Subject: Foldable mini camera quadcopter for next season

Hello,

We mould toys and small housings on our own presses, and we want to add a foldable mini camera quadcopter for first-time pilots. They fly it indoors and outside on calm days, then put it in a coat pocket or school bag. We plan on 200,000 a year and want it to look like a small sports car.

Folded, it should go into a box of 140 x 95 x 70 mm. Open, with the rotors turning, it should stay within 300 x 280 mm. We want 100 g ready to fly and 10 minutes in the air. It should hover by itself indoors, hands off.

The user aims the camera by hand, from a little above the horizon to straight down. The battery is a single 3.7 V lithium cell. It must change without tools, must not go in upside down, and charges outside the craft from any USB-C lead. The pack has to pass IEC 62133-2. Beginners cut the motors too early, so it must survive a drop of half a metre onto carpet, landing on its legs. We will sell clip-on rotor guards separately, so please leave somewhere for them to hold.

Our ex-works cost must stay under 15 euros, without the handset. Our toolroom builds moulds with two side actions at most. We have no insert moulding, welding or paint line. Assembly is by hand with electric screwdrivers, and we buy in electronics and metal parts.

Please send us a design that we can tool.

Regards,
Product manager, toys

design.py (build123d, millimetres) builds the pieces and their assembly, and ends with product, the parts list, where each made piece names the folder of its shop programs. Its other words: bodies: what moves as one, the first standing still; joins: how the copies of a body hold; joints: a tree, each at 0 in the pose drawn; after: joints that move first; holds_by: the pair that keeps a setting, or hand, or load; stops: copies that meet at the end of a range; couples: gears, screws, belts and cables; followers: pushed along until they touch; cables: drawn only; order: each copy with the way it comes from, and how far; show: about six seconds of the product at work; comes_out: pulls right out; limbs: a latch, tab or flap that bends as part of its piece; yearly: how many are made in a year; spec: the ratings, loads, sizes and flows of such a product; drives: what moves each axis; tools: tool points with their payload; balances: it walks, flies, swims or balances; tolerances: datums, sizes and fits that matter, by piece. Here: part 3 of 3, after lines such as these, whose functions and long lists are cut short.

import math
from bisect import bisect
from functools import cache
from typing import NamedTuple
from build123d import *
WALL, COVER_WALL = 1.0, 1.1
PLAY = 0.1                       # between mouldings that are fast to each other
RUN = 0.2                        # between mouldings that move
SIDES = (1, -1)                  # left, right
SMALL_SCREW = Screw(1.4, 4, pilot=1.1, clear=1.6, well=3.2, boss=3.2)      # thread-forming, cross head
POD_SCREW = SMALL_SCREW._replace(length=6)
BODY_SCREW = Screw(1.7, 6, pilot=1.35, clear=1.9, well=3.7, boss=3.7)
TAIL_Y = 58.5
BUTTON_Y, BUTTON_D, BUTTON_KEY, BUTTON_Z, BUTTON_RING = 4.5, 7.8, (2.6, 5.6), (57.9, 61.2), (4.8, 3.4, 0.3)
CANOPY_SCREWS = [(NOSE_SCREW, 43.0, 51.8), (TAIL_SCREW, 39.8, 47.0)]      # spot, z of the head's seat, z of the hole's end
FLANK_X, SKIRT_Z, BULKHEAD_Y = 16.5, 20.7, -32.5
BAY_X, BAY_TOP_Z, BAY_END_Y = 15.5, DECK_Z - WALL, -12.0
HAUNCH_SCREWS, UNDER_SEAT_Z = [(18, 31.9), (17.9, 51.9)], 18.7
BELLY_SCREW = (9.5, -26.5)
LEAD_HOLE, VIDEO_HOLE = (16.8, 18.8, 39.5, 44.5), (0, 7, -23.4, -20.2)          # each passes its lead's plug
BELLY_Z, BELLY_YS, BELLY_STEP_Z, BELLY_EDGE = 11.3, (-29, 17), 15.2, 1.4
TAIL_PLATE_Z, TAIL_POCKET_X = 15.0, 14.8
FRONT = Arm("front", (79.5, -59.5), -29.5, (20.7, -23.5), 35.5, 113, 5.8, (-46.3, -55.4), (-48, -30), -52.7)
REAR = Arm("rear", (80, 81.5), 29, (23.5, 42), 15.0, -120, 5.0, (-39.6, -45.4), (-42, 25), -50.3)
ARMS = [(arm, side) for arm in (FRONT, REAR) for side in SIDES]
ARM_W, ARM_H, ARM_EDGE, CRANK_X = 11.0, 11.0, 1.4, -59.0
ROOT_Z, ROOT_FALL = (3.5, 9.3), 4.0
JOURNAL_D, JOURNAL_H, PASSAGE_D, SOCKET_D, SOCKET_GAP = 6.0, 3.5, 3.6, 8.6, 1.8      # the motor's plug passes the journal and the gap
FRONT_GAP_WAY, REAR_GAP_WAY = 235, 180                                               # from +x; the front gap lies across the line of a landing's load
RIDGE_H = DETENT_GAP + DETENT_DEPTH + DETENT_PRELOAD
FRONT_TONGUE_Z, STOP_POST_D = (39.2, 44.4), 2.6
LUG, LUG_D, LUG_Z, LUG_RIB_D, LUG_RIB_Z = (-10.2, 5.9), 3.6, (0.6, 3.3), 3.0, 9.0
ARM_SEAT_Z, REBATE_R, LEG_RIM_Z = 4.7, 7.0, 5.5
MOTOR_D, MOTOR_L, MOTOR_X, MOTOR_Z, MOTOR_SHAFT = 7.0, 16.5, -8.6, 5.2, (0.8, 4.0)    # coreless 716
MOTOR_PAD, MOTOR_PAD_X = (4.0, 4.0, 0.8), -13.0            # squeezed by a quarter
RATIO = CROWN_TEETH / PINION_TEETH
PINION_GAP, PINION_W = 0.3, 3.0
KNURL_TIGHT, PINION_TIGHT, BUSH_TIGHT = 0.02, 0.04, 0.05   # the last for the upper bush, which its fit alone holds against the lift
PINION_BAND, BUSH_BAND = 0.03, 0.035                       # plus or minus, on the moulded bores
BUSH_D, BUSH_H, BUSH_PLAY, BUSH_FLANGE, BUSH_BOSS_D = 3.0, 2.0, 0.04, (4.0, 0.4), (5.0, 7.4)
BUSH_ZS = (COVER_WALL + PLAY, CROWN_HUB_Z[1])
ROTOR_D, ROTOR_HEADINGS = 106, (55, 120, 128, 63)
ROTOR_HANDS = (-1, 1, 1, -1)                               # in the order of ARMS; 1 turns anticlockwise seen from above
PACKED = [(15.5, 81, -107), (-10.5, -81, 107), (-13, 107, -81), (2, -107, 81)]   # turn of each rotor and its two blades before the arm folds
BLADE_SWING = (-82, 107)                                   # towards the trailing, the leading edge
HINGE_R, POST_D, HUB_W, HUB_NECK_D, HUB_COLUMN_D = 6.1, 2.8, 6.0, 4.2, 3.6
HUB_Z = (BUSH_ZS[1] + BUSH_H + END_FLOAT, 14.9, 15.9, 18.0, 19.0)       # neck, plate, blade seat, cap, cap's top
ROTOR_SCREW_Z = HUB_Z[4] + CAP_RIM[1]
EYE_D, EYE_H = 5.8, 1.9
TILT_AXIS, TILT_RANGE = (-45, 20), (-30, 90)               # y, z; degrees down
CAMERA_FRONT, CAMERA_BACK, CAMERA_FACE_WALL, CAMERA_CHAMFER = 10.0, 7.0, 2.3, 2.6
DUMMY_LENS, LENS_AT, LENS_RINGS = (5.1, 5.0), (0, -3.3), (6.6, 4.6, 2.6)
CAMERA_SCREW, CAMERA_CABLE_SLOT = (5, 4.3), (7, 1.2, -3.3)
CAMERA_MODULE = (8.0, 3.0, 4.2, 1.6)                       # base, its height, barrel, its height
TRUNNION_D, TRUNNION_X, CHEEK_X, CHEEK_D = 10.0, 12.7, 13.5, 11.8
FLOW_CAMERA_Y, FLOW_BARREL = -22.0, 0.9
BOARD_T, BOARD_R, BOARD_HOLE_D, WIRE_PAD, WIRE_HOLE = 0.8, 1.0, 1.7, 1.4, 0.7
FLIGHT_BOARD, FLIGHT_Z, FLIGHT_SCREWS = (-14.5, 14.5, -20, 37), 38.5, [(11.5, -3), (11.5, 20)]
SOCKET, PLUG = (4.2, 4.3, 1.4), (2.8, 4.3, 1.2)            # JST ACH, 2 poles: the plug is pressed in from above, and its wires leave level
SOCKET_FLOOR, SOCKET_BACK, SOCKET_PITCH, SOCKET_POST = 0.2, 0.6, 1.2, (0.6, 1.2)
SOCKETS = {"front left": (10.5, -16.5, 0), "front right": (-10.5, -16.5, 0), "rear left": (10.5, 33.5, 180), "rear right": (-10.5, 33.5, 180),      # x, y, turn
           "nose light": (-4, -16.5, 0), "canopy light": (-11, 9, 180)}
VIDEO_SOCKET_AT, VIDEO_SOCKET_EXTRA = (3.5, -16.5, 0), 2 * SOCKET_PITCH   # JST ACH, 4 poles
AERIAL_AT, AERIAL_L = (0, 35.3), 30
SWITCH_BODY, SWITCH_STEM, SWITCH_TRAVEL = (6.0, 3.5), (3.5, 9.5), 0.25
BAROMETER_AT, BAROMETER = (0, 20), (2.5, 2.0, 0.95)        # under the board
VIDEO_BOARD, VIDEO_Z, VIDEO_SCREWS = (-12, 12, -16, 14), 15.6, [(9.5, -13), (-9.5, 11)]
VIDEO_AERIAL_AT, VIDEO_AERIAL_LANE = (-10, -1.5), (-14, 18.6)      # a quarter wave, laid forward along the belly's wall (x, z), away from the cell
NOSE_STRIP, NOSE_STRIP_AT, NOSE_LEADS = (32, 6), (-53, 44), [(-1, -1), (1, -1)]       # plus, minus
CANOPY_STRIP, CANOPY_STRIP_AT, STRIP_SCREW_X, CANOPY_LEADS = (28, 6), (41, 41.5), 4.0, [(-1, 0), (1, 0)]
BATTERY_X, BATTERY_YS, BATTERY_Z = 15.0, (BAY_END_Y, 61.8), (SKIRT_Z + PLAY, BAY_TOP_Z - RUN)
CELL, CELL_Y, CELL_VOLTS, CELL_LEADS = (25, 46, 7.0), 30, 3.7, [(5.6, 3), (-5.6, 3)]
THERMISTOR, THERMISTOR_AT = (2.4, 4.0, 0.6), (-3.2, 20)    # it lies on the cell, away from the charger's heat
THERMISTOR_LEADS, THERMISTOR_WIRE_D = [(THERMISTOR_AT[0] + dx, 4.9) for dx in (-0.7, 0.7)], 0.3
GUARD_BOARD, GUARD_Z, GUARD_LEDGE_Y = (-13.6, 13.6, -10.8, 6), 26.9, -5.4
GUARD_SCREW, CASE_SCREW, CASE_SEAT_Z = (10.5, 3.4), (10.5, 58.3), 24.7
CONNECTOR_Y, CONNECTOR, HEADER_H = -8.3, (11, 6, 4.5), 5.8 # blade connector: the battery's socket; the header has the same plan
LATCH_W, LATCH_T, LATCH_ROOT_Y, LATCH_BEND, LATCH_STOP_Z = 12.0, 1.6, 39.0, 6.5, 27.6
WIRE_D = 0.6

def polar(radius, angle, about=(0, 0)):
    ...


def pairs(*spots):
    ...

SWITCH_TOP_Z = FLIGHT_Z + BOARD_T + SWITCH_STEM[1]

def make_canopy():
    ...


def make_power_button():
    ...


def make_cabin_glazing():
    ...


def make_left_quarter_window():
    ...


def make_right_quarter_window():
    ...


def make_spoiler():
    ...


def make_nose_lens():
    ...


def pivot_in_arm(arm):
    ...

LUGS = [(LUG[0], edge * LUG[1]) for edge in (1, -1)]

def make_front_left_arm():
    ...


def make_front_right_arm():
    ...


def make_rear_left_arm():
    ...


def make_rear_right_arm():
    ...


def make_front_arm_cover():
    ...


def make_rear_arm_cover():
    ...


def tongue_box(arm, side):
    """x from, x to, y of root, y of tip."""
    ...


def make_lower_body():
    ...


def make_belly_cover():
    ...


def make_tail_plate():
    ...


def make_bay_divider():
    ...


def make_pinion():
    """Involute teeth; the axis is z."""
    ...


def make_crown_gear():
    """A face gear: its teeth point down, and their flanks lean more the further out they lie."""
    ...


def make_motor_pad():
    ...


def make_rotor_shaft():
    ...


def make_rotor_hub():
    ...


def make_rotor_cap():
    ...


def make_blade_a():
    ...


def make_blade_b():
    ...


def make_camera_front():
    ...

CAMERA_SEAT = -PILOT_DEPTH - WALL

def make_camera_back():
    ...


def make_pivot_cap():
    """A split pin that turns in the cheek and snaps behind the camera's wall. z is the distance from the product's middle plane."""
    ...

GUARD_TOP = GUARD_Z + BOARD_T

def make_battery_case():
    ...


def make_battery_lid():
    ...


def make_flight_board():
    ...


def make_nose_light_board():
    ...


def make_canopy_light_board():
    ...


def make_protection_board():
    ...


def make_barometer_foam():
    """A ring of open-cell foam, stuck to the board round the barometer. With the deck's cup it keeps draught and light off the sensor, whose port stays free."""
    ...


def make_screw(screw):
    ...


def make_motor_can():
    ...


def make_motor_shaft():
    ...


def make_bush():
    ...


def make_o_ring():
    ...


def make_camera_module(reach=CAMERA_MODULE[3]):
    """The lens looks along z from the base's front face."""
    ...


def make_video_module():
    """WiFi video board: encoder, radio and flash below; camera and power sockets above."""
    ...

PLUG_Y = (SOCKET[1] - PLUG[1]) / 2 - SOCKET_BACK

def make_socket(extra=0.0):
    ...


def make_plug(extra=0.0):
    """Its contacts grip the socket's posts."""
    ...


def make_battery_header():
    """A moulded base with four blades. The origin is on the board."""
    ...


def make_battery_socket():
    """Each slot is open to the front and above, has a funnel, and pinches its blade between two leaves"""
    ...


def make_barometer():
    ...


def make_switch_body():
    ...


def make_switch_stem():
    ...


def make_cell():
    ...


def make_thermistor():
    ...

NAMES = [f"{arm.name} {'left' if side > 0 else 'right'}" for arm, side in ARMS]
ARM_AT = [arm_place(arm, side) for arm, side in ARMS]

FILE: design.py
ROTOR_AT = [Location(at.position, (0, 0, heading)) for at, heading in zip(ARM_AT, ROTOR_HEADINGS)]
MOTOR_AT = [at * Location(Plane((MOTOR_X, 0, MOTOR_Z), x_dir=(0, 0, 1), z_dir=(1, 0, 0))) for at in ARM_AT]
BLADE_AT = [[at * Rot(0, 0, turn) * Pos(HINGE_R, 0, HUB_Z[2] + PLAY) for turn in (0, 180)] for at in ROTOR_AT]

CAMERA_AT = Location((0, *TILT_AXIS), (90, 0, 0))
PIVOT_AT = [Location(Plane((0, *TILT_AXIS), x_dir=(0, 1, 0), z_dir=(side, 0, 0))) for side in SIDES]
BOARD_TOP = FLIGHT_Z + BOARD_T
CELL_TOP = BATTERY_Z[0] + WALL + CELL[2]
SOCKET_AT = {name: Location((x, y, BOARD_TOP), (0, 0, turn)) for name, (x, y, turn) in {**SOCKETS, "video": VIDEO_SOCKET_AT}.items()}
UPSIDE_DOWN = Rot(180, 0, 0)

if __name__ == "__main__":
    front_cover, rear_cover, pinion, crown_gear, shaft, bush = make_front_arm_cover(), make_rear_arm_cover(), make_pinion(), make_crown_gear(), make_rotor_shaft(), make_bush()
    hub, cap, blade_a, blade_b, motor, motor_shaft = make_rotor_hub(), make_rotor_cap(), make_blade_a(), make_blade_b(), make_motor_can(), make_motor_shaft()
    pivot_cap, o_ring, camera, socket, plug = make_pivot_cap(), make_o_ring(), make_camera_module(), make_socket(), make_plug()
    motor_pad, small_screw, pod_screw, body_screw = make_motor_pad(), make_screw(SMALL_SCREW), make_screw(POD_SCREW), make_screw(BODY_SCREW)
    assembly = Compound(children=[
        Location() * make_lower_body(),  # Lower body-1
        Location() * make_canopy(),  # Canopy-1
        Location() * make_cabin_glazing(),  # Cabin glazing-1
        Location() * make_left_quarter_window(),  # Left quarter window-1
        Location() * make_right_quarter_window(),  # Right quarter window-1
        Pos(0, BUTTON_Y, 0) * make_power_button(),  # Power button-1
        Location() * make_spoiler(),  # Spoiler-1
        Location() * make_nose_lens(),  # Nose lens-1
        Location() * make_belly_cover(),  # Belly cover-1
        Location() * make_tail_plate(),  # Tail plate-1
        Location() * make_bay_divider(),  # Bay divider-1
        ARM_AT[0] * make_front_left_arm(),  # Front left arm-1
        ARM_AT[1] * make_front_right_arm(),  # Front right arm-1
        ARM_AT[2] * make_rear_left_arm(),  # Rear left arm-1
        ARM_AT[3] * make_rear_right_arm(),  # Rear right arm-1
        *[at * front_cover for at in ARM_AT[:2]],  # Front arm cover
        *[at * rear_cover for at in ARM_AT[2:]],  # Rear arm cover
        *[at * motor for at, hand in zip(MOTOR_AT, ROTOR_HANDS) if hand < 0],  # Motor A
        *[at * motor for at, hand in zip(MOTOR_AT, ROTOR_HANDS) if hand > 0],  # Motor B
        *[at * motor_shaft for at, hand in zip(MOTOR_AT, ROTOR_HANDS) if hand < 0],  # Motor A shaft
        *[at * motor_shaft for at, hand in zip(MOTOR_AT, ROTOR_HANDS) if hand > 0],  # Motor B shaft
        *[at * Pos(MOTOR_PAD_X, 0, COVER_WALL) * motor_pad for at in ARM_AT],  # Motor pad
        *[at * Pos(0, 0, PINION_GAP) * pinion for at in MOTOR_AT],  # Pinion
        *[at * crown_gear for at in ARM_AT],  # Crown gear
        *[at * shaft for at in ARM_AT],  # Rotor shaft
        *[at * Pos(0, 0, z) * bush for at in ARM_AT for z in BUSH_ZS],  # Bush
        *[at * hub for at in ROTOR_AT],  # Rotor hub
        *[at * cap for at in ROTOR_AT],  # Rotor cap
        *[at * blade_a for places, hand in zip(BLADE_AT, ROTOR_HANDS) if hand < 0 for at in places],  # Blade A
        *[at * blade_b for places, hand in zip(BLADE_AT, ROTOR_HANDS) if hand > 0 for at in places],  # Blade B
        CAMERA_AT * make_camera_front(),  # Camera front-1
        CAMERA_AT * make_camera_back(),  # Camera back-1
        *[at * pivot_cap for at in PIVOT_AT],  # Pivot cap
        *[at * Pos(0, 0, (TRUNNION_X + CHEEK_X) / 2) * o_ring for at in PIVOT_AT],  # Friction ring
        CAMERA_AT * Pos(*LENS_AT, CAMERA_FRONT - CAMERA_FACE_WALL) * camera,  # Camera module-1
        Pos(0, FLOW_CAMERA_Y, BELLY_Z + WALL) * UPSIDE_DOWN * make_camera_module(FLOW_BARREL),  # Flow camera-1
        Pos(0, 0, VIDEO_Z) * make_video_module(),  # Video module-1
        Pos(0, 0, FLIGHT_Z) * make_flight_board(),  # Flight board-1
        Pos(0, *NOSE_STRIP_AT) * Rot(90, 0, 0) * make_nose_light_board(),  # Nose light board-1
        Pos(0, *CANOPY_STRIP_AT) * make_canopy_light_board(),  # Canopy light board-1
        Pos(*BAROMETER_AT, FLIGHT_Z) * UPSIDE_DOWN * make_barometer(),  # Barometer-1
        Pos(*BAROMETER_AT, FLIGHT_Z) * UPSIDE_DOWN * make_barometer_foam(),  # Barometer foam-1
        Pos(0, BUTTON_Y, BOARD_TOP) * make_switch_body(),  # Power switch-1
        Pos(0, BUTTON_Y, BOARD_TOP) * make_switch_stem(),  # Power switch stem-1
        *[SOCKET_AT[name] * socket for name in SOCKETS],  # Socket
        *[SOCKET_AT[name] * Pos(0, 0, SOCKET_FLOOR) * plug for name in SOCKETS],  # Plug
        SOCKET_AT["video"] * make_socket(VIDEO_SOCKET_EXTRA),  # Video socket-1
        SOCKET_AT["video"] * Pos(0, 0, SOCKET_FLOOR) * make_plug(VIDEO_SOCKET_EXTRA),  # Video plug-1
        Pos(0, CONNECTOR_Y, FLIGHT_Z) * UPSIDE_DOWN * make_battery_header(),  # Battery header-1
        Pos(0, CONNECTOR_Y, GUARD_TOP) * make_battery_socket(),  # Battery socket-1
        Location() * make_battery_case(),  # Battery case-1
        Location() * make_battery_lid(),  # Battery lid-1
        Pos(0, CELL_Y, BATTERY_Z[0] + WALL) * make_cell(),  # Cell-1
        Pos(*THERMISTOR_AT, CELL_TOP) * make_thermistor(),  # Thermistor-1
        Pos(0, 0, GUARD_Z) * make_protection_board(),  # Protection board-1
        *[Pos(*p, CASE_SEAT_Z) * UPSIDE_DOWN * pod_screw for p in pairs(GUARD_SCREW, CASE_SCREW)],  # Battery screw
        *[at * Pos(arm.screw, 0, ARM_SEAT_Z) * UPSIDE_DOWN * small_screw for at, (arm, _) in zip(ARM_AT, ARMS)],  # Arm screw
        *[at * Pos(*p, LUG_Z[0]) * UPSIDE_DOWN * pod_screw for at in ARM_AT for p in LUGS],  # Pod screw
        *[at * Pos(0, 0, ROTOR_SCREW_Z) * small_screw for at in ROTOR_AT],  # Rotor screw
        *[CAMERA_AT * Pos(*p, CAMERA_SEAT) * UPSIDE_DOWN * small_screw for p in pairs(CAMERA_SCREW)],  # Camera screw
        *[Pos(*p, BOARD_TOP) * small_screw for p in pairs(*FLIGHT_SCREWS)],  # Board screw
        *[Pos(side * STRIP_SCREW_X, CANOPY_STRIP_AT[0], CANOPY_STRIP_AT[1] + BOARD_T) * small_screw for side in SIDES],  # Board screw
        *[Pos(*p, VIDEO_Z + BOARD_T) * small_screw for p in VIDEO_SCREWS],  # Board screw
        *[Pos(*p, UNDER_SEAT_Z) * UPSIDE_DOWN * body_screw for p in pairs(BELLY_SCREW, *HAUNCH_SCREWS)],  # Body screw
        *[Pos(*p, z) * UPSIDE_DOWN * body_screw for spot, z, _ in CANOPY_SCREWS for p in pairs(spot)],  # Body screw
    ])


# ---------------------------------------------------------------- the product
def point(place, *local):
    return [round(v, 3) for v in (place * Pos(*local)).position]


def way(place, *local):
    return [round(a - b, 4) for a, b in zip(point(place, *local), point(place, 0, 0, 0))]


def copies(name, *numbers):
    return [f"{name}-{n}" for n in numbers]


def made(name, material, finish, **more):
    return {name: {"folder": name.lower().replace(" ", "_"), "material": material, "finish": finish, **more}}


def gauged(d, z, band):
    """A bore on the piece's z axis whose core pin is ground to suit, and which is held within the band."""
    return {"features": [{"at": [round(d / 2, 3), 0, round(z, 2)], "size": [-band, band]}]}


def packed(k):
    return dict(zip((f"{NAMES[k]} {joint}" for joint in ("rotor", "blade 1", "blade 2")), PACKED[k]))


def lead(d, colour, *stops):
    """A cable through stops (body, point) or (body, point, direction)."""
    spots = [Vector(stop[1]) for stop in stops]
    ways = [Vector(stop[2]) if len(stop) > 2 else (spots[k + 1] - spots[k]).normalized() + (spots[k] - spots[k - 1]).normalized() for k, stop in enumerate(stops)]
    return {"d": d, "finish": f"{colour} plastic", "through": [[stop[0], [round(v, 2) for v in p], [round(v, 3) for v in w.normalized()]] for stop, p, w in zip(stops, spots, ways)]}


def plug_end(name, pole):
    """Where a wire enters its plug; pole counts in pitches from the middle."""
    return "frame", point(SOCKET_AT[name], pole * SOCKET_PITCH, PLUG_Y - PLUG[1] / 2, SOCKET_FLOOR + PLUG[2] / 2), way(SOCKET_AT[name], 0, 1, 0)


def motor_lead(k, edge, colours):
    """From the motor's end cap along the arm, up through the hollow journal, which only twists it, and on to the flight board."""
    (arm, side), at, body = ARMS[k], ARM_AT[k], f"{NAMES[k]} arm"
    cx, cy = pivot_in_arm(arm)
    toward = Vector(CRANK_X - cx, -side * cy).normalized()
    root = Vector(cx, side * cy) + Vector(-toward.Y, toward.X) * (edge * 0.45)
    x, y, z = point(at, root.X, root.Y, ROOT_Z[1] + JOURNAL_H)
    out = math.copysign(1, y - arm.pivot[1])
    pole = side * out * (0.5 if arm is REAR else -0.5)
    end = plug_end(NAMES[k], pole)
    if arm is FRONT:
        (gx, gy), (wx, wy) = polar(SOCKET_D / 2 - 0.7, FRONT_GAP_WAY, arm.pivot), polar(1, FRONT_GAP_WAY)
        inside = [("frame", (side * gx, gy, 51 + out * 0.35), (side * wx, wy, 0)), ("frame", (side * 14.8, -30.6 - out * 0.4, 50.2 + out * 0.3)),
                  ("frame", (end[1][0] + side * 0.3, -30.6, 45.4)), ("frame", (end[1][0], -24.5, 40.4), (0, 1, -0.15))]
    else:
        lane = arm.pivot[1] + out * 0.45
        inside = [("frame", (side * 20.7, lane, 30.3), (-side, 0, 0)), ("frame", (side * 17.7, lane, 33.2), UPWARD), ("frame", (side * 15.2, lane + 0.2, 38.6), (-side, 0, 0.7)),
                  ("frame", (end[1][0] + side * 0.5, 39.6 + out * 0.3, 40))]
    return lead(WIRE_D, colours[pole > 0],
                (body, point(at, MOTOR_X - MOTOR_L, edge * 2.4, MOTOR_Z + 1.2), way(at, -1, 0, 0)),
                (body, point(at, arm.ramp[0], edge * 2.6, 6.8), way(at, -1, 0, 0)),
                (body, point(at, arm.screw, edge * 2.6, 6.8), way(at, -1, 0, 0)),
                (body, point(at, CRANK_X, edge * 0.8, 6.4)),
                (body, point(at, *(root + toward * 3 + Vector(0, 0, 6))), way(at, *-toward)),
                (body, point(at, root.X, root.Y, 9), UPWARD),
                ("frame", (x, y, z), UPWARD), *inside, end)


def light_leads(pole, colour):
    nose, canopy = plug_end("nose light", pole), plug_end("canopy light", pole)
    (x, up), (_, back) = NOSE_LEADS[pole > 0], CANOPY_LEADS[pole > 0]
    return [lead(WIRE_D, colour, ("frame", (x, NOSE_STRIP_AT[0], NOSE_STRIP_AT[1] + up), (0, 1, 0)), ("frame", (nose[1][0], -30, 40.6), (0, 1, -0.1)), nose),
            lead(WIRE_D, colour, ("frame", (x, CANOPY_STRIP_AT[0] + back, CANOPY_STRIP_AT[1] + BOARD_T), UPWARD), ("frame", (x - 2, 36, 46 + x / 2)),
                 ("frame", (x - 7, 25, 45 + x / 2)), ("frame", (canopy[1][0], 17, 41.6)), canopy)]


def cell_lead(pad, colour):
    """From the cell's tab up to the protection board."""
    return lead(1.0, colour, ("battery", (pad[0], CELL_Y - CELL[1] / 2, BATTERY_Z[0] + WALL + 1.2), (0, -1, 0)), ("battery", (*pad, GUARD_Z), UPWARD))


def thermistor_lead(pad):
    """From the protection board over the cell's edge to the thermistor."""
    return lead(THERMISTOR_WIRE_D, "black", ("battery", (*pad, GUARD_TOP), UPWARD), ("battery", (pad[0], CELL_Y - CELL[1] / 2, CELL_TOP + 1), (0, 1, 0)),
                ("battery", (pad[0], THERMISTOR_AT[1] - THERMISTOR[1] / 2, CELL_TOP + THERMISTOR[2] / 2), (0, 1, 0)))


def video_lead(pole, colour):
    end = plug_end("video", pole)
    x, y = end[1][0], (VIDEO_HOLE[2] + VIDEO_HOLE[3]) / 2
    return lead(WIRE_D, colour, ("frame", (x + 2.5, -9, VIDEO_Z + BOARD_T + 1.6), (0, -1, 0)), ("frame", (x, -17.5, 18.2), (0, -1, 0)), ("frame", (x, y, 21.6), UPWARD),
                ("frame", (x, y, 37.6), UPWARD), end)


def video_aerial():
    (x, y), (lane, z) = VIDEO_AERIAL_AT, VIDEO_AERIAL_LANE
    return lead(WIRE_D, "white", ("frame", (x, y, VIDEO_Z + BOARD_T), UPWARD), ("frame", (x - 1, y - 2, z), (-1, -2, 0)),
                ("frame", (lane, y - 9, z), (0, -1, 0)), ("frame", (lane, y + 2 - AERIAL_L, z), (0, -1, 0)))


UPWARD, DOWNWARD = (0, 0, 1), (0, 0, -1)
GREY, BLACK, CYAN = "#3d3f42 plastic", "#2b2c2e plastic", "#3fdfe6 plastic"
PANES = ["Cabin glazing-1", "Left quarter window-1", "Right quarter window-1"]
MOTOR = {hand: f"coreless motor 716 {way_round} with knurled shaft, 3.7 V 63000 rpm 0.65 ohm, 2 A at full load" for hand, way_round in ((-1, "clockwise"), (1, "anticlockwise"))}
CONNECTOR_RATING = "4 blades at 2.5 pitch, 7 A a blade, hard gold over nickel, 5000 matings"
SWITCH = "tact switch 6 x 6 x 9.5, 1.6 N"
LETTER = {-1: "A", 1: "B"}
# Behind the 45:11 gears each rotor hovers at about 7000 rpm and 1.2 A. At full throttle it lifts 0.45 N at 2 A, and still 0.43 N with 3.3 V left at the motor.
# The peak, at 4 A, is what the controller allows for a tenth of a second.
ROTOR_TORQUE, ROTOR_PEAK, ROTOR_RPM = 0.0038, 0.008, 8800      # N m, N m, rpm

bodies = {"frame": ["Lower body-1"], "camera": ["Camera front-1", "Camera back-1", "Camera module-1", *copies("Camera screw", 1, 2), *copies("Pivot cap", 1, 2), *copies("Friction ring", 1, 2)],
          "battery": ["Battery case-1", "Battery lid-1", "Cell-1", "Thermistor-1", "Protection board-1", "Battery socket-1", *copies("Battery screw", 1, 2, 3, 4)],
          "switch stem": ["Power switch stem-1", "Power button-1"]}
joins, joints, stops, couples, drives, limbs, followers, arm_steps, rotor_steps, cables = ([] for _ in range(10))
for k, ((arm, side), name, at, hand) in enumerate(zip(ARMS, NAMES, ARM_AT, ROTOR_HANDS)):
    n, m = k + 1, ROTOR_HANDS[:k + 1].count(hand)
    shell, cover = f"{name.capitalize()} arm-1", f"{arm.name.capitalize()} arm cover-{k % 2 + 1}"
    can, armature = f"Motor {LETTER[hand]}-{m}", f"Motor {LETTER[hand]} shaft-{m}"
    (lower, upper), screws, blades = copies("Bush", 2 * n - 1, 2 * n), [f"Arm screw-{n}", *copies("Pod screw", 2 * n - 1, 2 * n)], copies(f"Blade {LETTER[hand]}", 2 * m - 1, 2 * m)
    small_gear, big_gear, spindle, rotor_hub, rotor_cap, rotor_screw, pad = (f"{piece}-{n}" for piece in ("Pinion", "Crown gear", "Rotor shaft", "Rotor hub", "Rotor cap", "Rotor screw", "Motor pad"))
    seat, pivot = "Lower body-1" if arm is FRONT else "Tail plate-1", [side * arm.pivot[0], arm.pivot[1], arm.z + sum(ROOT_Z) / 2]
    bodies |= {f"{name} arm": [shell, cover, can, pad, lower, upper, *screws], f"{name} armature": [armature, small_gear],
               f"{name} rotor": [spindle, big_gear, rotor_hub, rotor_cap, rotor_screw], **{f"{name} blade {i + 1}": [b] for i, b in enumerate(blades)}}
    joins += [[upper, shell, "press"], [lower, cover, "press"], [small_gear, armature, "press"], [big_gear, spindle, "press"], [rotor_hub, spindle, "press"], [pad, cover, "glue"]]
    joints += [{"name": f"{name} fold", "type": "hinge", "on": "frame", "moves": f"{name} arm", "at": pivot, "axis": [0, 0, side * math.copysign(1, arm.fold)], "range": [0, abs(arm.fold)],
                "holds_by": [seat, shell], "after": packed(k) if arm is REAR else {**packed(k), **packed(k + 2), f"{NAMES[k + 2]} fold": abs(REAR.fold)}},
               {"name": f"{name} rotor", "type": "hinge", "on": f"{name} arm", "moves": f"{name} rotor", "at": point(at, 0, 0, MOTOR_Z), "axis": UPWARD},
               {"name": f"{name} motor", "type": "hinge", "on": f"{name} arm", "moves": f"{name} armature", "at": point(MOTOR_AT[k], 0, 0, 0), "axis": way(at, 1, 0, 0)},
               *({"name": f"{name} blade {i + 1}", "type": "hinge", "on": f"{name} rotor", "moves": f"{name} blade {i + 1}", "at": point(place, 0, 0, EYE_H / 2), "axis": UPWARD,
                  "range": sorted(hand * swing for swing in BLADE_SWING), "holds_by": "load"} for i, place in enumerate(BLADE_AT[k]))]
    stops += [{"joint": f"{name} fold", "at": end, "between": [shell, "Lower body-1"]} for end in (0, abs(arm.fold))]
    couples.append({"follows": f"{name} motor", "drive": f"{name} rotor", "ratio": RATIO, "between": [small_gear, big_gear]})
    drives.append({"joint": f"{name} rotor", "by": [can, armature], "rated": ROTOR_TORQUE, "peak": ROTOR_PEAK, "speed": 6 * ROTOR_RPM})
    back, face, root, tip = tongue_box(arm, side)
    z0, z1 = FRONT_TONGUE_Z if arm is FRONT else (TAIL_PLATE_Z, SKIRT_Z)
    xs = sorted((back - side * RUN, face + side * (RIDGE_H + PLAY)))
    limbs.append({"name": f"{name} detent", "of": seat, "box": [[xs[0], root + RUN, z0 - PLAY], [xs[1], tip + RUN, z1 + PLAY]], "at": [(back + face) / 2, root + RUN, (z0 + z1) / 2], "axis": [0, 0, side], "range": [0, 6]})
    followers.append({"joint": f"{name} detent", "between": [f"{name} detent", shell], "toward": -1})
    arm_steps += [{"group": f"{name} motor", "steps": [{"put": [can, armature]}, {"put": [small_gear], "from": way(at, 1, 0, 0), "travel": 8}]},
                  {"group": f"{name} shaft", "steps": [{"put": [spindle]}, {"put": [big_gear], "from": UPWARD, "travel": 15}]},
                  {"group": f"{name} cover", "steps": [{"put": [cover]}, {"put": [lower, pad], "from": UPWARD, "travel": 8}]},
                  {"group": f"{name} arm", "steps": [{"put": [shell]}, {"put": [upper], "from": UPWARD, "travel": 8},
                                                     {"put": [f"@{name} shaft"], "from": DOWNWARD, "travel": 20}, {"put": [rotor_hub], "from": UPWARD, "travel": 15},
                                                     *({"put": what, "from": DOWNWARD, "travel": 20} for what in ([f"@{name} motor"], [f"@{name} cover"], screws))]}]
    rotor_steps += [{"put": what, "from": UPWARD, "travel": 15} for what in (blades, [rotor_cap], [rotor_screw])]
    cables += [motor_lead(k, edge, ("red", "blue") if hand < 0 else ("white", "black")) for edge in (1, -1)]

SOCKET_COPIES, PLUG_COPIES = ([*copies(name, *range(1, len(SOCKETS) + 1)), f"Video {name.lower()}-1"] for name in ("Socket", "Plug"))
FOLDING = {name: value for k in range(len(ARMS)) for name, value in packed(k).items()}

product = {
    "name": "Pro folding camera quadcopter",
    "yearly": 200000,
    "pieces": {
        **made("Lower body", "ABS", BLACK), **made("Canopy", "ABS", GREY), **made("Spoiler", "ABS", GREY), **made("Power button", "ABS", GREY),
        **made("Cabin glazing", "PC", "#b9bbbf plastic"), **made("Nose lens", "PC", "#fff1ee plastic"),
        **made("Left quarter window", "PC", CYAN), **made("Right quarter window", "PC", CYAN),
        **made("Belly cover", "ABS", BLACK), **made("Tail plate", "ABS", BLACK), **made("Bay divider", "ABS", BLACK),
        **made("Front left arm", "ABS", BLACK), **made("Front right arm", "ABS", BLACK), **made("Rear left arm", "ABS", BLACK), **made("Rear right arm", "ABS", BLACK),
        **made("Front arm cover", "ABS", BLACK), **made("Rear arm cover", "ABS", BLACK),
        **made("Pinion", "acetal (POM)", "white plastic"), **made("Crown gear", "PA6", "white plastic"), **made("Rotor shaft", "stainless steel 420", "stainless steel"),
        **made("Rotor hub", "ABS", BLACK), **made("Rotor cap", "ABS", BLACK), **made("Blade A", "PP", GREY), **made("Blade B", "PP", GREY),
        **made("Camera front", "ABS", BLACK), **made("Camera back", "ABS", BLACK), **made("Pivot cap", "ABS", BLACK),
        **made("Battery case", "ABS", BLACK), **made("Battery lid", "ABS", BLACK),
        **made("Flight board", "FR4", "green"), **made("Nose light board", "FR4", "white"), **made("Canopy light board", "FR4", "white"), **made("Protection board", "FR4", "green"),
        **made("Barometer foam", "foam", "black foam"), **made("Motor pad", "rubber", "black rubber"),
        **{f"Motor {LETTER[hand]}": {"bought": MOTOR[hand], "material": "steel", "finish": "nickel", "grams": 2.7} for hand in LETTER},
        **{f"Motor {LETTER[hand]} shaft": {"bought": MOTOR[hand], "material": "steel", "finish": "steel", "grams": 0.07} for hand in LETTER},
        "Bush": {"bought": "oil-filled sintered bronze flanged bush 1.5 x 3 x 2, flange 4 x 0.4", "material": "sintered bronze", "finish": "bronze", "grams": 0.08},
        "Friction ring": {"bought": "ORING 6x1"},
        "Camera module": {"bought": "camera module 8 x 8, 120 degrees, 2.8 V, on flat cable", "material": "plastic", "finish": "black plastic", "grams": 0.5},
        "Flow camera": {"bought": "optical flow camera module 8 x 8, 2.8 V, on flat cable", "material": "plastic", "finish": "black plastic", "grams": 0.4},
        "Video module": {"bought": "WiFi video module for two cameras, 3.7 V 0.9 W", "material": "FR4", "finish": "green plastic", "grams": 2.4},
        "Cell": {"bought": "lithium polymer pouch cell 702546, 3.7 V 650 mAh 25C", "material": "aluminium", "finish": "aluminium", "grams": 15},
        "Thermistor": {"bought": "film NTC thermistor 10k B3435 with insulated leads", "material": "plastic", "finish": "#c98a2b plastic", "grams": 0.03},
        "Barometer": {"bought": "pressure sensor BMP280, 3 V", "material": "steel", "finish": "nickel", "grams": 0.01},
        "Power switch": {"bought": SWITCH, "material": "plastic", "finish": "black plastic", "grams": 0.25},
        "Power switch stem": {"bought": SWITCH, "material": "plastic", "finish": "black plastic", "grams": 0.08},
        "Socket": {"bought": "JST ACH socket BM02B-ACHSS, 2 poles 2.5 A", "material": "plastic", "finish": "white plastic", "grams": 0.04},
        "Plug": {"bought": "JST ACH plug ACHR-02V-S, 2 poles 2.5 A", "material": "plastic", "finish": "white plastic", "grams": 0.02},
        "Video socket": {"bought": "JST ACH socket BM04B-ACHSS, 4 poles 2 A", "material": "plastic", "finish": "white plastic", "grams": 0.06},
        "Video plug": {"bought": "JST ACH plug ACHR-04V-S, 4 poles 2 A", "material": "plastic", "finish": "white plastic", "grams": 0.04},
        "Battery header": {"bought": f"battery connector header, {CONNECTOR_RATING}", "material": "plastic", "finish": "black plastic", "grams": 0.7},
        "Battery socket": {"bought": f"battery connector socket, {CONNECTOR_RATING}", "material": "plastic", "finish": "black plastic", "grams": 0.5},
        **{f"{use} screw": {"bought": f"TAPPING {SMALL_SCREW.d}x{SMALL_SCREW.length}"} for use in ("Arm", "Rotor", "Camera", "Board")},
        **{f"{use} screw": {"bought": f"TAPPING {POD_SCREW.d}x{POD_SCREW.length}", "finish": "blackened steel"} for use in ("Pod", "Battery")},
        "Body screw": {"bought": f"TAPPING {BODY_SCREW.d}x{BODY_SCREW.length}"}},
    "bodies": bodies,
    "joins": [*joins,
              *([piece, "Canopy-1", "glue"] for piece in (*PANES, "Spoiler-1")),
              *([piece, half, "snap"] for piece in copies("Pivot cap", 1, 2) for half in ("Camera front-1", "Camera back-1")),
              ["Power button-1", "Power switch stem-1", "press"],
              ["Camera module-1", "Camera front-1", "glue"], ["Flow camera-1", "Belly cover-1", "glue"], ["Nose light board-1", "Lower body-1", "glue"],
              ["Barometer foam-1", "Flight board-1", "glue"], ["Cell-1", "Battery case-1", "glue"], ["Thermistor-1", "Cell-1", "glue"],      # these and the motor pads stick by adhesive tape
              *([piece, "Flight board-1", "solder"] for piece in (*SOCKET_COPIES, "Barometer-1", "Power switch-1", "Battery header-1")), ["Battery socket-1", "Protection board-1", "solder"],
              *([a, b, "press"] for a, b in zip(PLUG_COPIES, SOCKET_COPIES))],      # the plugs hold by their sprung contacts and pull out by hand
    "joints": [*joints,
               {"name": "camera tilt", "type": "hinge", "on": "frame", "moves": "camera", "at": [0, *TILT_AXIS], "axis": [1, 0, 0], "range": TILT_RANGE, "holds_by": ["Friction ring-1", "Belly cover-1"]},
               {"name": "battery", "type": "slide", "on": "frame", "moves": "battery", "at": [0, CELL_Y, sum(BATTERY_Z) / 2], "axis": [0, 1, 0], "range": [0, TAIL_Y - BAY_END_Y + 2],
                "comes_out": True, "after": {"battery latch": LATCH_BEND}, "holds_by": ["Battery lid-1", "Lower body-1"]},
               {"name": "switch", "type": "slide", "on": "frame", "moves": "switch stem", "at": [0, BUTTON_Y, SWITCH_TOP_Z], "axis": DOWNWARD, "range": [0, SWITCH_TRAVEL], "holds_by": ["Power switch-1", "Power switch stem-1"]}],
    "stops": [*stops,
              {"joint": "camera tilt", "at": TILT_RANGE[0], "between": ["Camera front-1", "Lower body-1"]},
              {"joint": "camera tilt", "at": TILT_RANGE[1], "between": ["Camera front-1", "Belly cover-1"]},
              {"joint": "battery", "at": 0, "between": ["Battery case-1", "Lower body-1"]}],
    "limbs": [*limbs,
              {"name": "battery latch", "of": "Battery lid-1", "box": [[-LATCH_W / 2 - RUN, LATCH_ROOT_Y, BATTERY_Z[1] - LATCH_T - RUN], [LATCH_W / 2 + RUN, BATTERY_YS[1] + 1, BATTERY_Z[1] + 3]],
               "at": [0, LATCH_ROOT_Y, BATTERY_Z[1] - LATCH_T / 2], "axis": [-1, 0, 0], "range": [0, LATCH_BEND]}],
    "tolerances": {"Pinion": gauged(MOTOR_SHAFT[0] - PINION_TIGHT, PINION_W / 2, PINION_BAND),
                   **{f"{name.capitalize()} arm": gauged(BUSH_D - BUSH_TIGHT, BUSH_ZS[1] + BUSH_H / 2, BUSH_BAND) for name in NAMES}},
    "followers": followers,
    "couples": couples,
    "drives": drives,
    "tools": [{"on": "Camera front-1", "at": point(CAMERA_AT, *LENS_AT, CAMERA_FRONT), "payload_kg": 0}],
    "balances": True,
    # Supply rails, all from the one cell (3.7 V, 650 mAh, 16 A), through its protection board (cuts at 2.4 V, 4.3 V and from 12 A, typically 18 A when warm, and resets; a 15 A fuse backs it up)
    # and the blade connector (two blades a pole, 14 A):
    #   VBAT 3.7 V, about 5 A in hover and 8.4 A at full throttle: the four motors, both light boards and the video module.
    #   +3V0 3.0 V, 40 mA, from regulator U5, which the roof button starts and the controller holds on: controller, gyro, barometer and radio.
    # Motors front left, front right, rear left, rear right (2 A each): transistors Q1 to Q4 (5.7 A), sockets J1 to J4 (2.5 A), two 28 AWG leads each through the arm's journal.
    #   The controller reads each motor's current on a 20 milliohm shunt. It holds a motor to 2.5 A, and all four to 10 A. The peak of 4 A lasts 0.1 s at most,
    #   which warms a plug's contact by 8 K. A motor that stays at its limit for 0.5 s is jammed, and all four are turned off; it has then warmed by 3 K.
    # Nose and canopy lights (60 and 30 mA): transistor Q5, sockets J5 and J6, two leads each.
    # Video module (250 mA): transistor Q6, socket J7, four leads for supply and serial line; each camera reaches it by a flat cable.
    # Gyro, barometer and radio sit on the flight board. There are no brakes or encoders. The handset's stop key turns Q1 to Q4 off; pulling the battery isolates everything.
    # The battery is charged outside the craft from any USB-C lead: its board carries the charger (5 V in, 0.4 A) and a lamp; two leads reach the thermistor on the cell
    "cables": [*cables,
               *light_leads(-0.5, "red"), *light_leads(0.5, "black"), *map(cell_lead, CELL_LEADS, ("red", "black")), *map(thermistor_lead, THERMISTOR_LEADS),
               *(video_lead(pole, colour) for pole, colour in zip((-1.5, -0.5, 0.5, 1.5), ("red", "black", "yellow", "white"))),
               lead(0.3, "#c98a2b", ("camera", point(CAMERA_AT, *LENS_AT, CAMERA_FRONT - CAMERA_FACE_WALL - CAMERA_MODULE[1]), (0, 1, 0)), ("camera", point(CAMERA_AT, *LENS_AT, -CAMERA_BACK), (0, 1, 0)),
                    ("frame", (0, BULKHEAD_Y - 0.5, 18.4), (0, 1, 0)), ("frame", (0, -29.8, 21.6), UPWARD), ("frame", (0, -27.8, 25), (0, 1, 0)),      # a loop that pays out as the camera tilts
                    ("frame", (0, -25.8, 21.6), DOWNWARD), ("frame", (-1, -22, 18.2), (0, 1, 0)), ("frame", (-3, -13, 18.5), (0, 1, 0)), ("frame", (-3, -10.25, VIDEO_Z + BOARD_T + 0.6), (0, 1, -0.3))),
               lead(0.3, "#c98a2b", ("frame", (-2, FLOW_CAMERA_Y + 1, BELLY_Z + WALL + CAMERA_MODULE[1]), (0, 1, 1)), ("frame", (-3, VIDEO_BOARD[2] + 0.75, VIDEO_Z + BOARD_T + 0.6), (0, 1, 0))),
               lead(WIRE_D, "white", ("frame", (*AERIAL_AT, BOARD_TOP), UPWARD), ("frame", (2, AERIAL_AT[1] - 2.5, 45)), ("frame", (4.5, AERIAL_AT[1] + 7 - AERIAL_L, 50), (0, -1, 0.1))),
               video_aerial()],
    "order": [*arm_steps,
              {"group": "camera", "steps": [{"put": ["Camera front-1"]}, *({"put": what, "from": [0, 1, 0], "travel": 20} for what in (["Camera module-1"], ["Camera back-1"], copies("Camera screw", 1, 2))),
                                            *({"put": [f"Friction ring-{n + 1}"], "from": [side, 0, 0], "travel": 5} for n, side in enumerate(SIDES))]},
              {"group": "belly", "steps": [{"put": ["Belly cover-1"]},
                                           *({"put": what, "from": UPWARD, "travel": 20} for what in (["Flow camera-1"], ["Video module-1"], copies("Board screw", 7, 8), ["Bay divider-1"], ["@camera"])),
                                           *({"put": [f"Pivot cap-{n + 1}"], "from": [side, 0, 0], "travel": 12} for n, side in enumerate(SIDES))]},
              {"group": "flight board", "steps": [{"put": ["Flight board-1"]},
                                                  *({"put": what, "from": UPWARD, "travel": 12} for what in (["Power switch-1", "Power switch stem-1"], SOCKET_COPIES)),
                                                  *({"put": what, "from": DOWNWARD, "travel": 6} for what in (["Barometer-1", "Battery header-1"], ["Barometer foam-1"]))]},
              {"group": "canopy", "steps": [{"put": ["Canopy-1"]}, {"put": [*PANES, "Spoiler-1"], "from": UPWARD, "travel": 20}]},
              {"group": "protection board", "steps": [{"put": ["Protection board-1"]}, {"put": ["Battery socket-1"], "from": UPWARD, "travel": 6}]},
              {"group": "battery", "steps": [{"put": ["Battery case-1"]}, *({"put": what, "from": UPWARD, "travel": 15} for what in (["Cell-1"], ["@protection board"], ["Thermistor-1"], ["Battery lid-1"])),
                                             {"put": copies("Battery screw", 1, 2, 3, 4), "from": DOWNWARD, "travel": 15}]},
              {"put": ["Lower body-1"]},
              *({"put": what, "from": DOWNWARD, "travel": 30} for what in (["@belly"], copies("Body screw", 1, 2), ["@rear left arm"], ["@rear right arm"], ["Tail plate-1"], copies("Body screw", 3, 4, 5, 6))),
              *({"put": what, "from": UPWARD, "travel": 30} for what in (["@flight board"], copies("Board screw", 1, 2, 3, 4), ["Canopy light board-1", "Nose light board-1"], copies("Board screw", 5, 6),
                                                                        ["@front left arm"], ["@front right arm"], PLUG_COPIES, ["Nose lens-1", "Power button-1"], ["@canopy"])),
              {"put": copies("Body screw", 7, 8, 9, 10), "from": DOWNWARD, "travel": 45},
              *rotor_steps,
              {"put": ["@battery"], "from": [0, 1, 0], "travel": 80}],

    "show": [{"light": True, "seconds": 0.3},
             {"move": {**{f"{name} rotor": 1080 * hand for name, hand in zip(NAMES, ROTOR_HANDS)}, "camera tilt": 70}, "seconds": 2, "steady": True},
             {"move": {**{joint: value + 1080 * ROTOR_HANDS[NAMES.index(joint[:-6])] if joint.endswith("rotor") else value for joint, value in FOLDING.items()}, "camera tilt": 0}, "seconds": 0.8},
             *({"move": {f"{name} fold": abs(a.fold) for name, (a, _) in zip(NAMES, ARMS) if a is arm}, "seconds": 1.1} for arm in (REAR, FRONT)),
             *({"move": {f"{name} fold": 0 for name, (a, _) in zip(NAMES, ARMS) if a is arm}, "seconds": 0.7} for arm in (FRONT, REAR))],
    "spec": {"grams": 100, "volts": CELL_VOLTS, "watts": 18, "run_hours": 0.17},
}
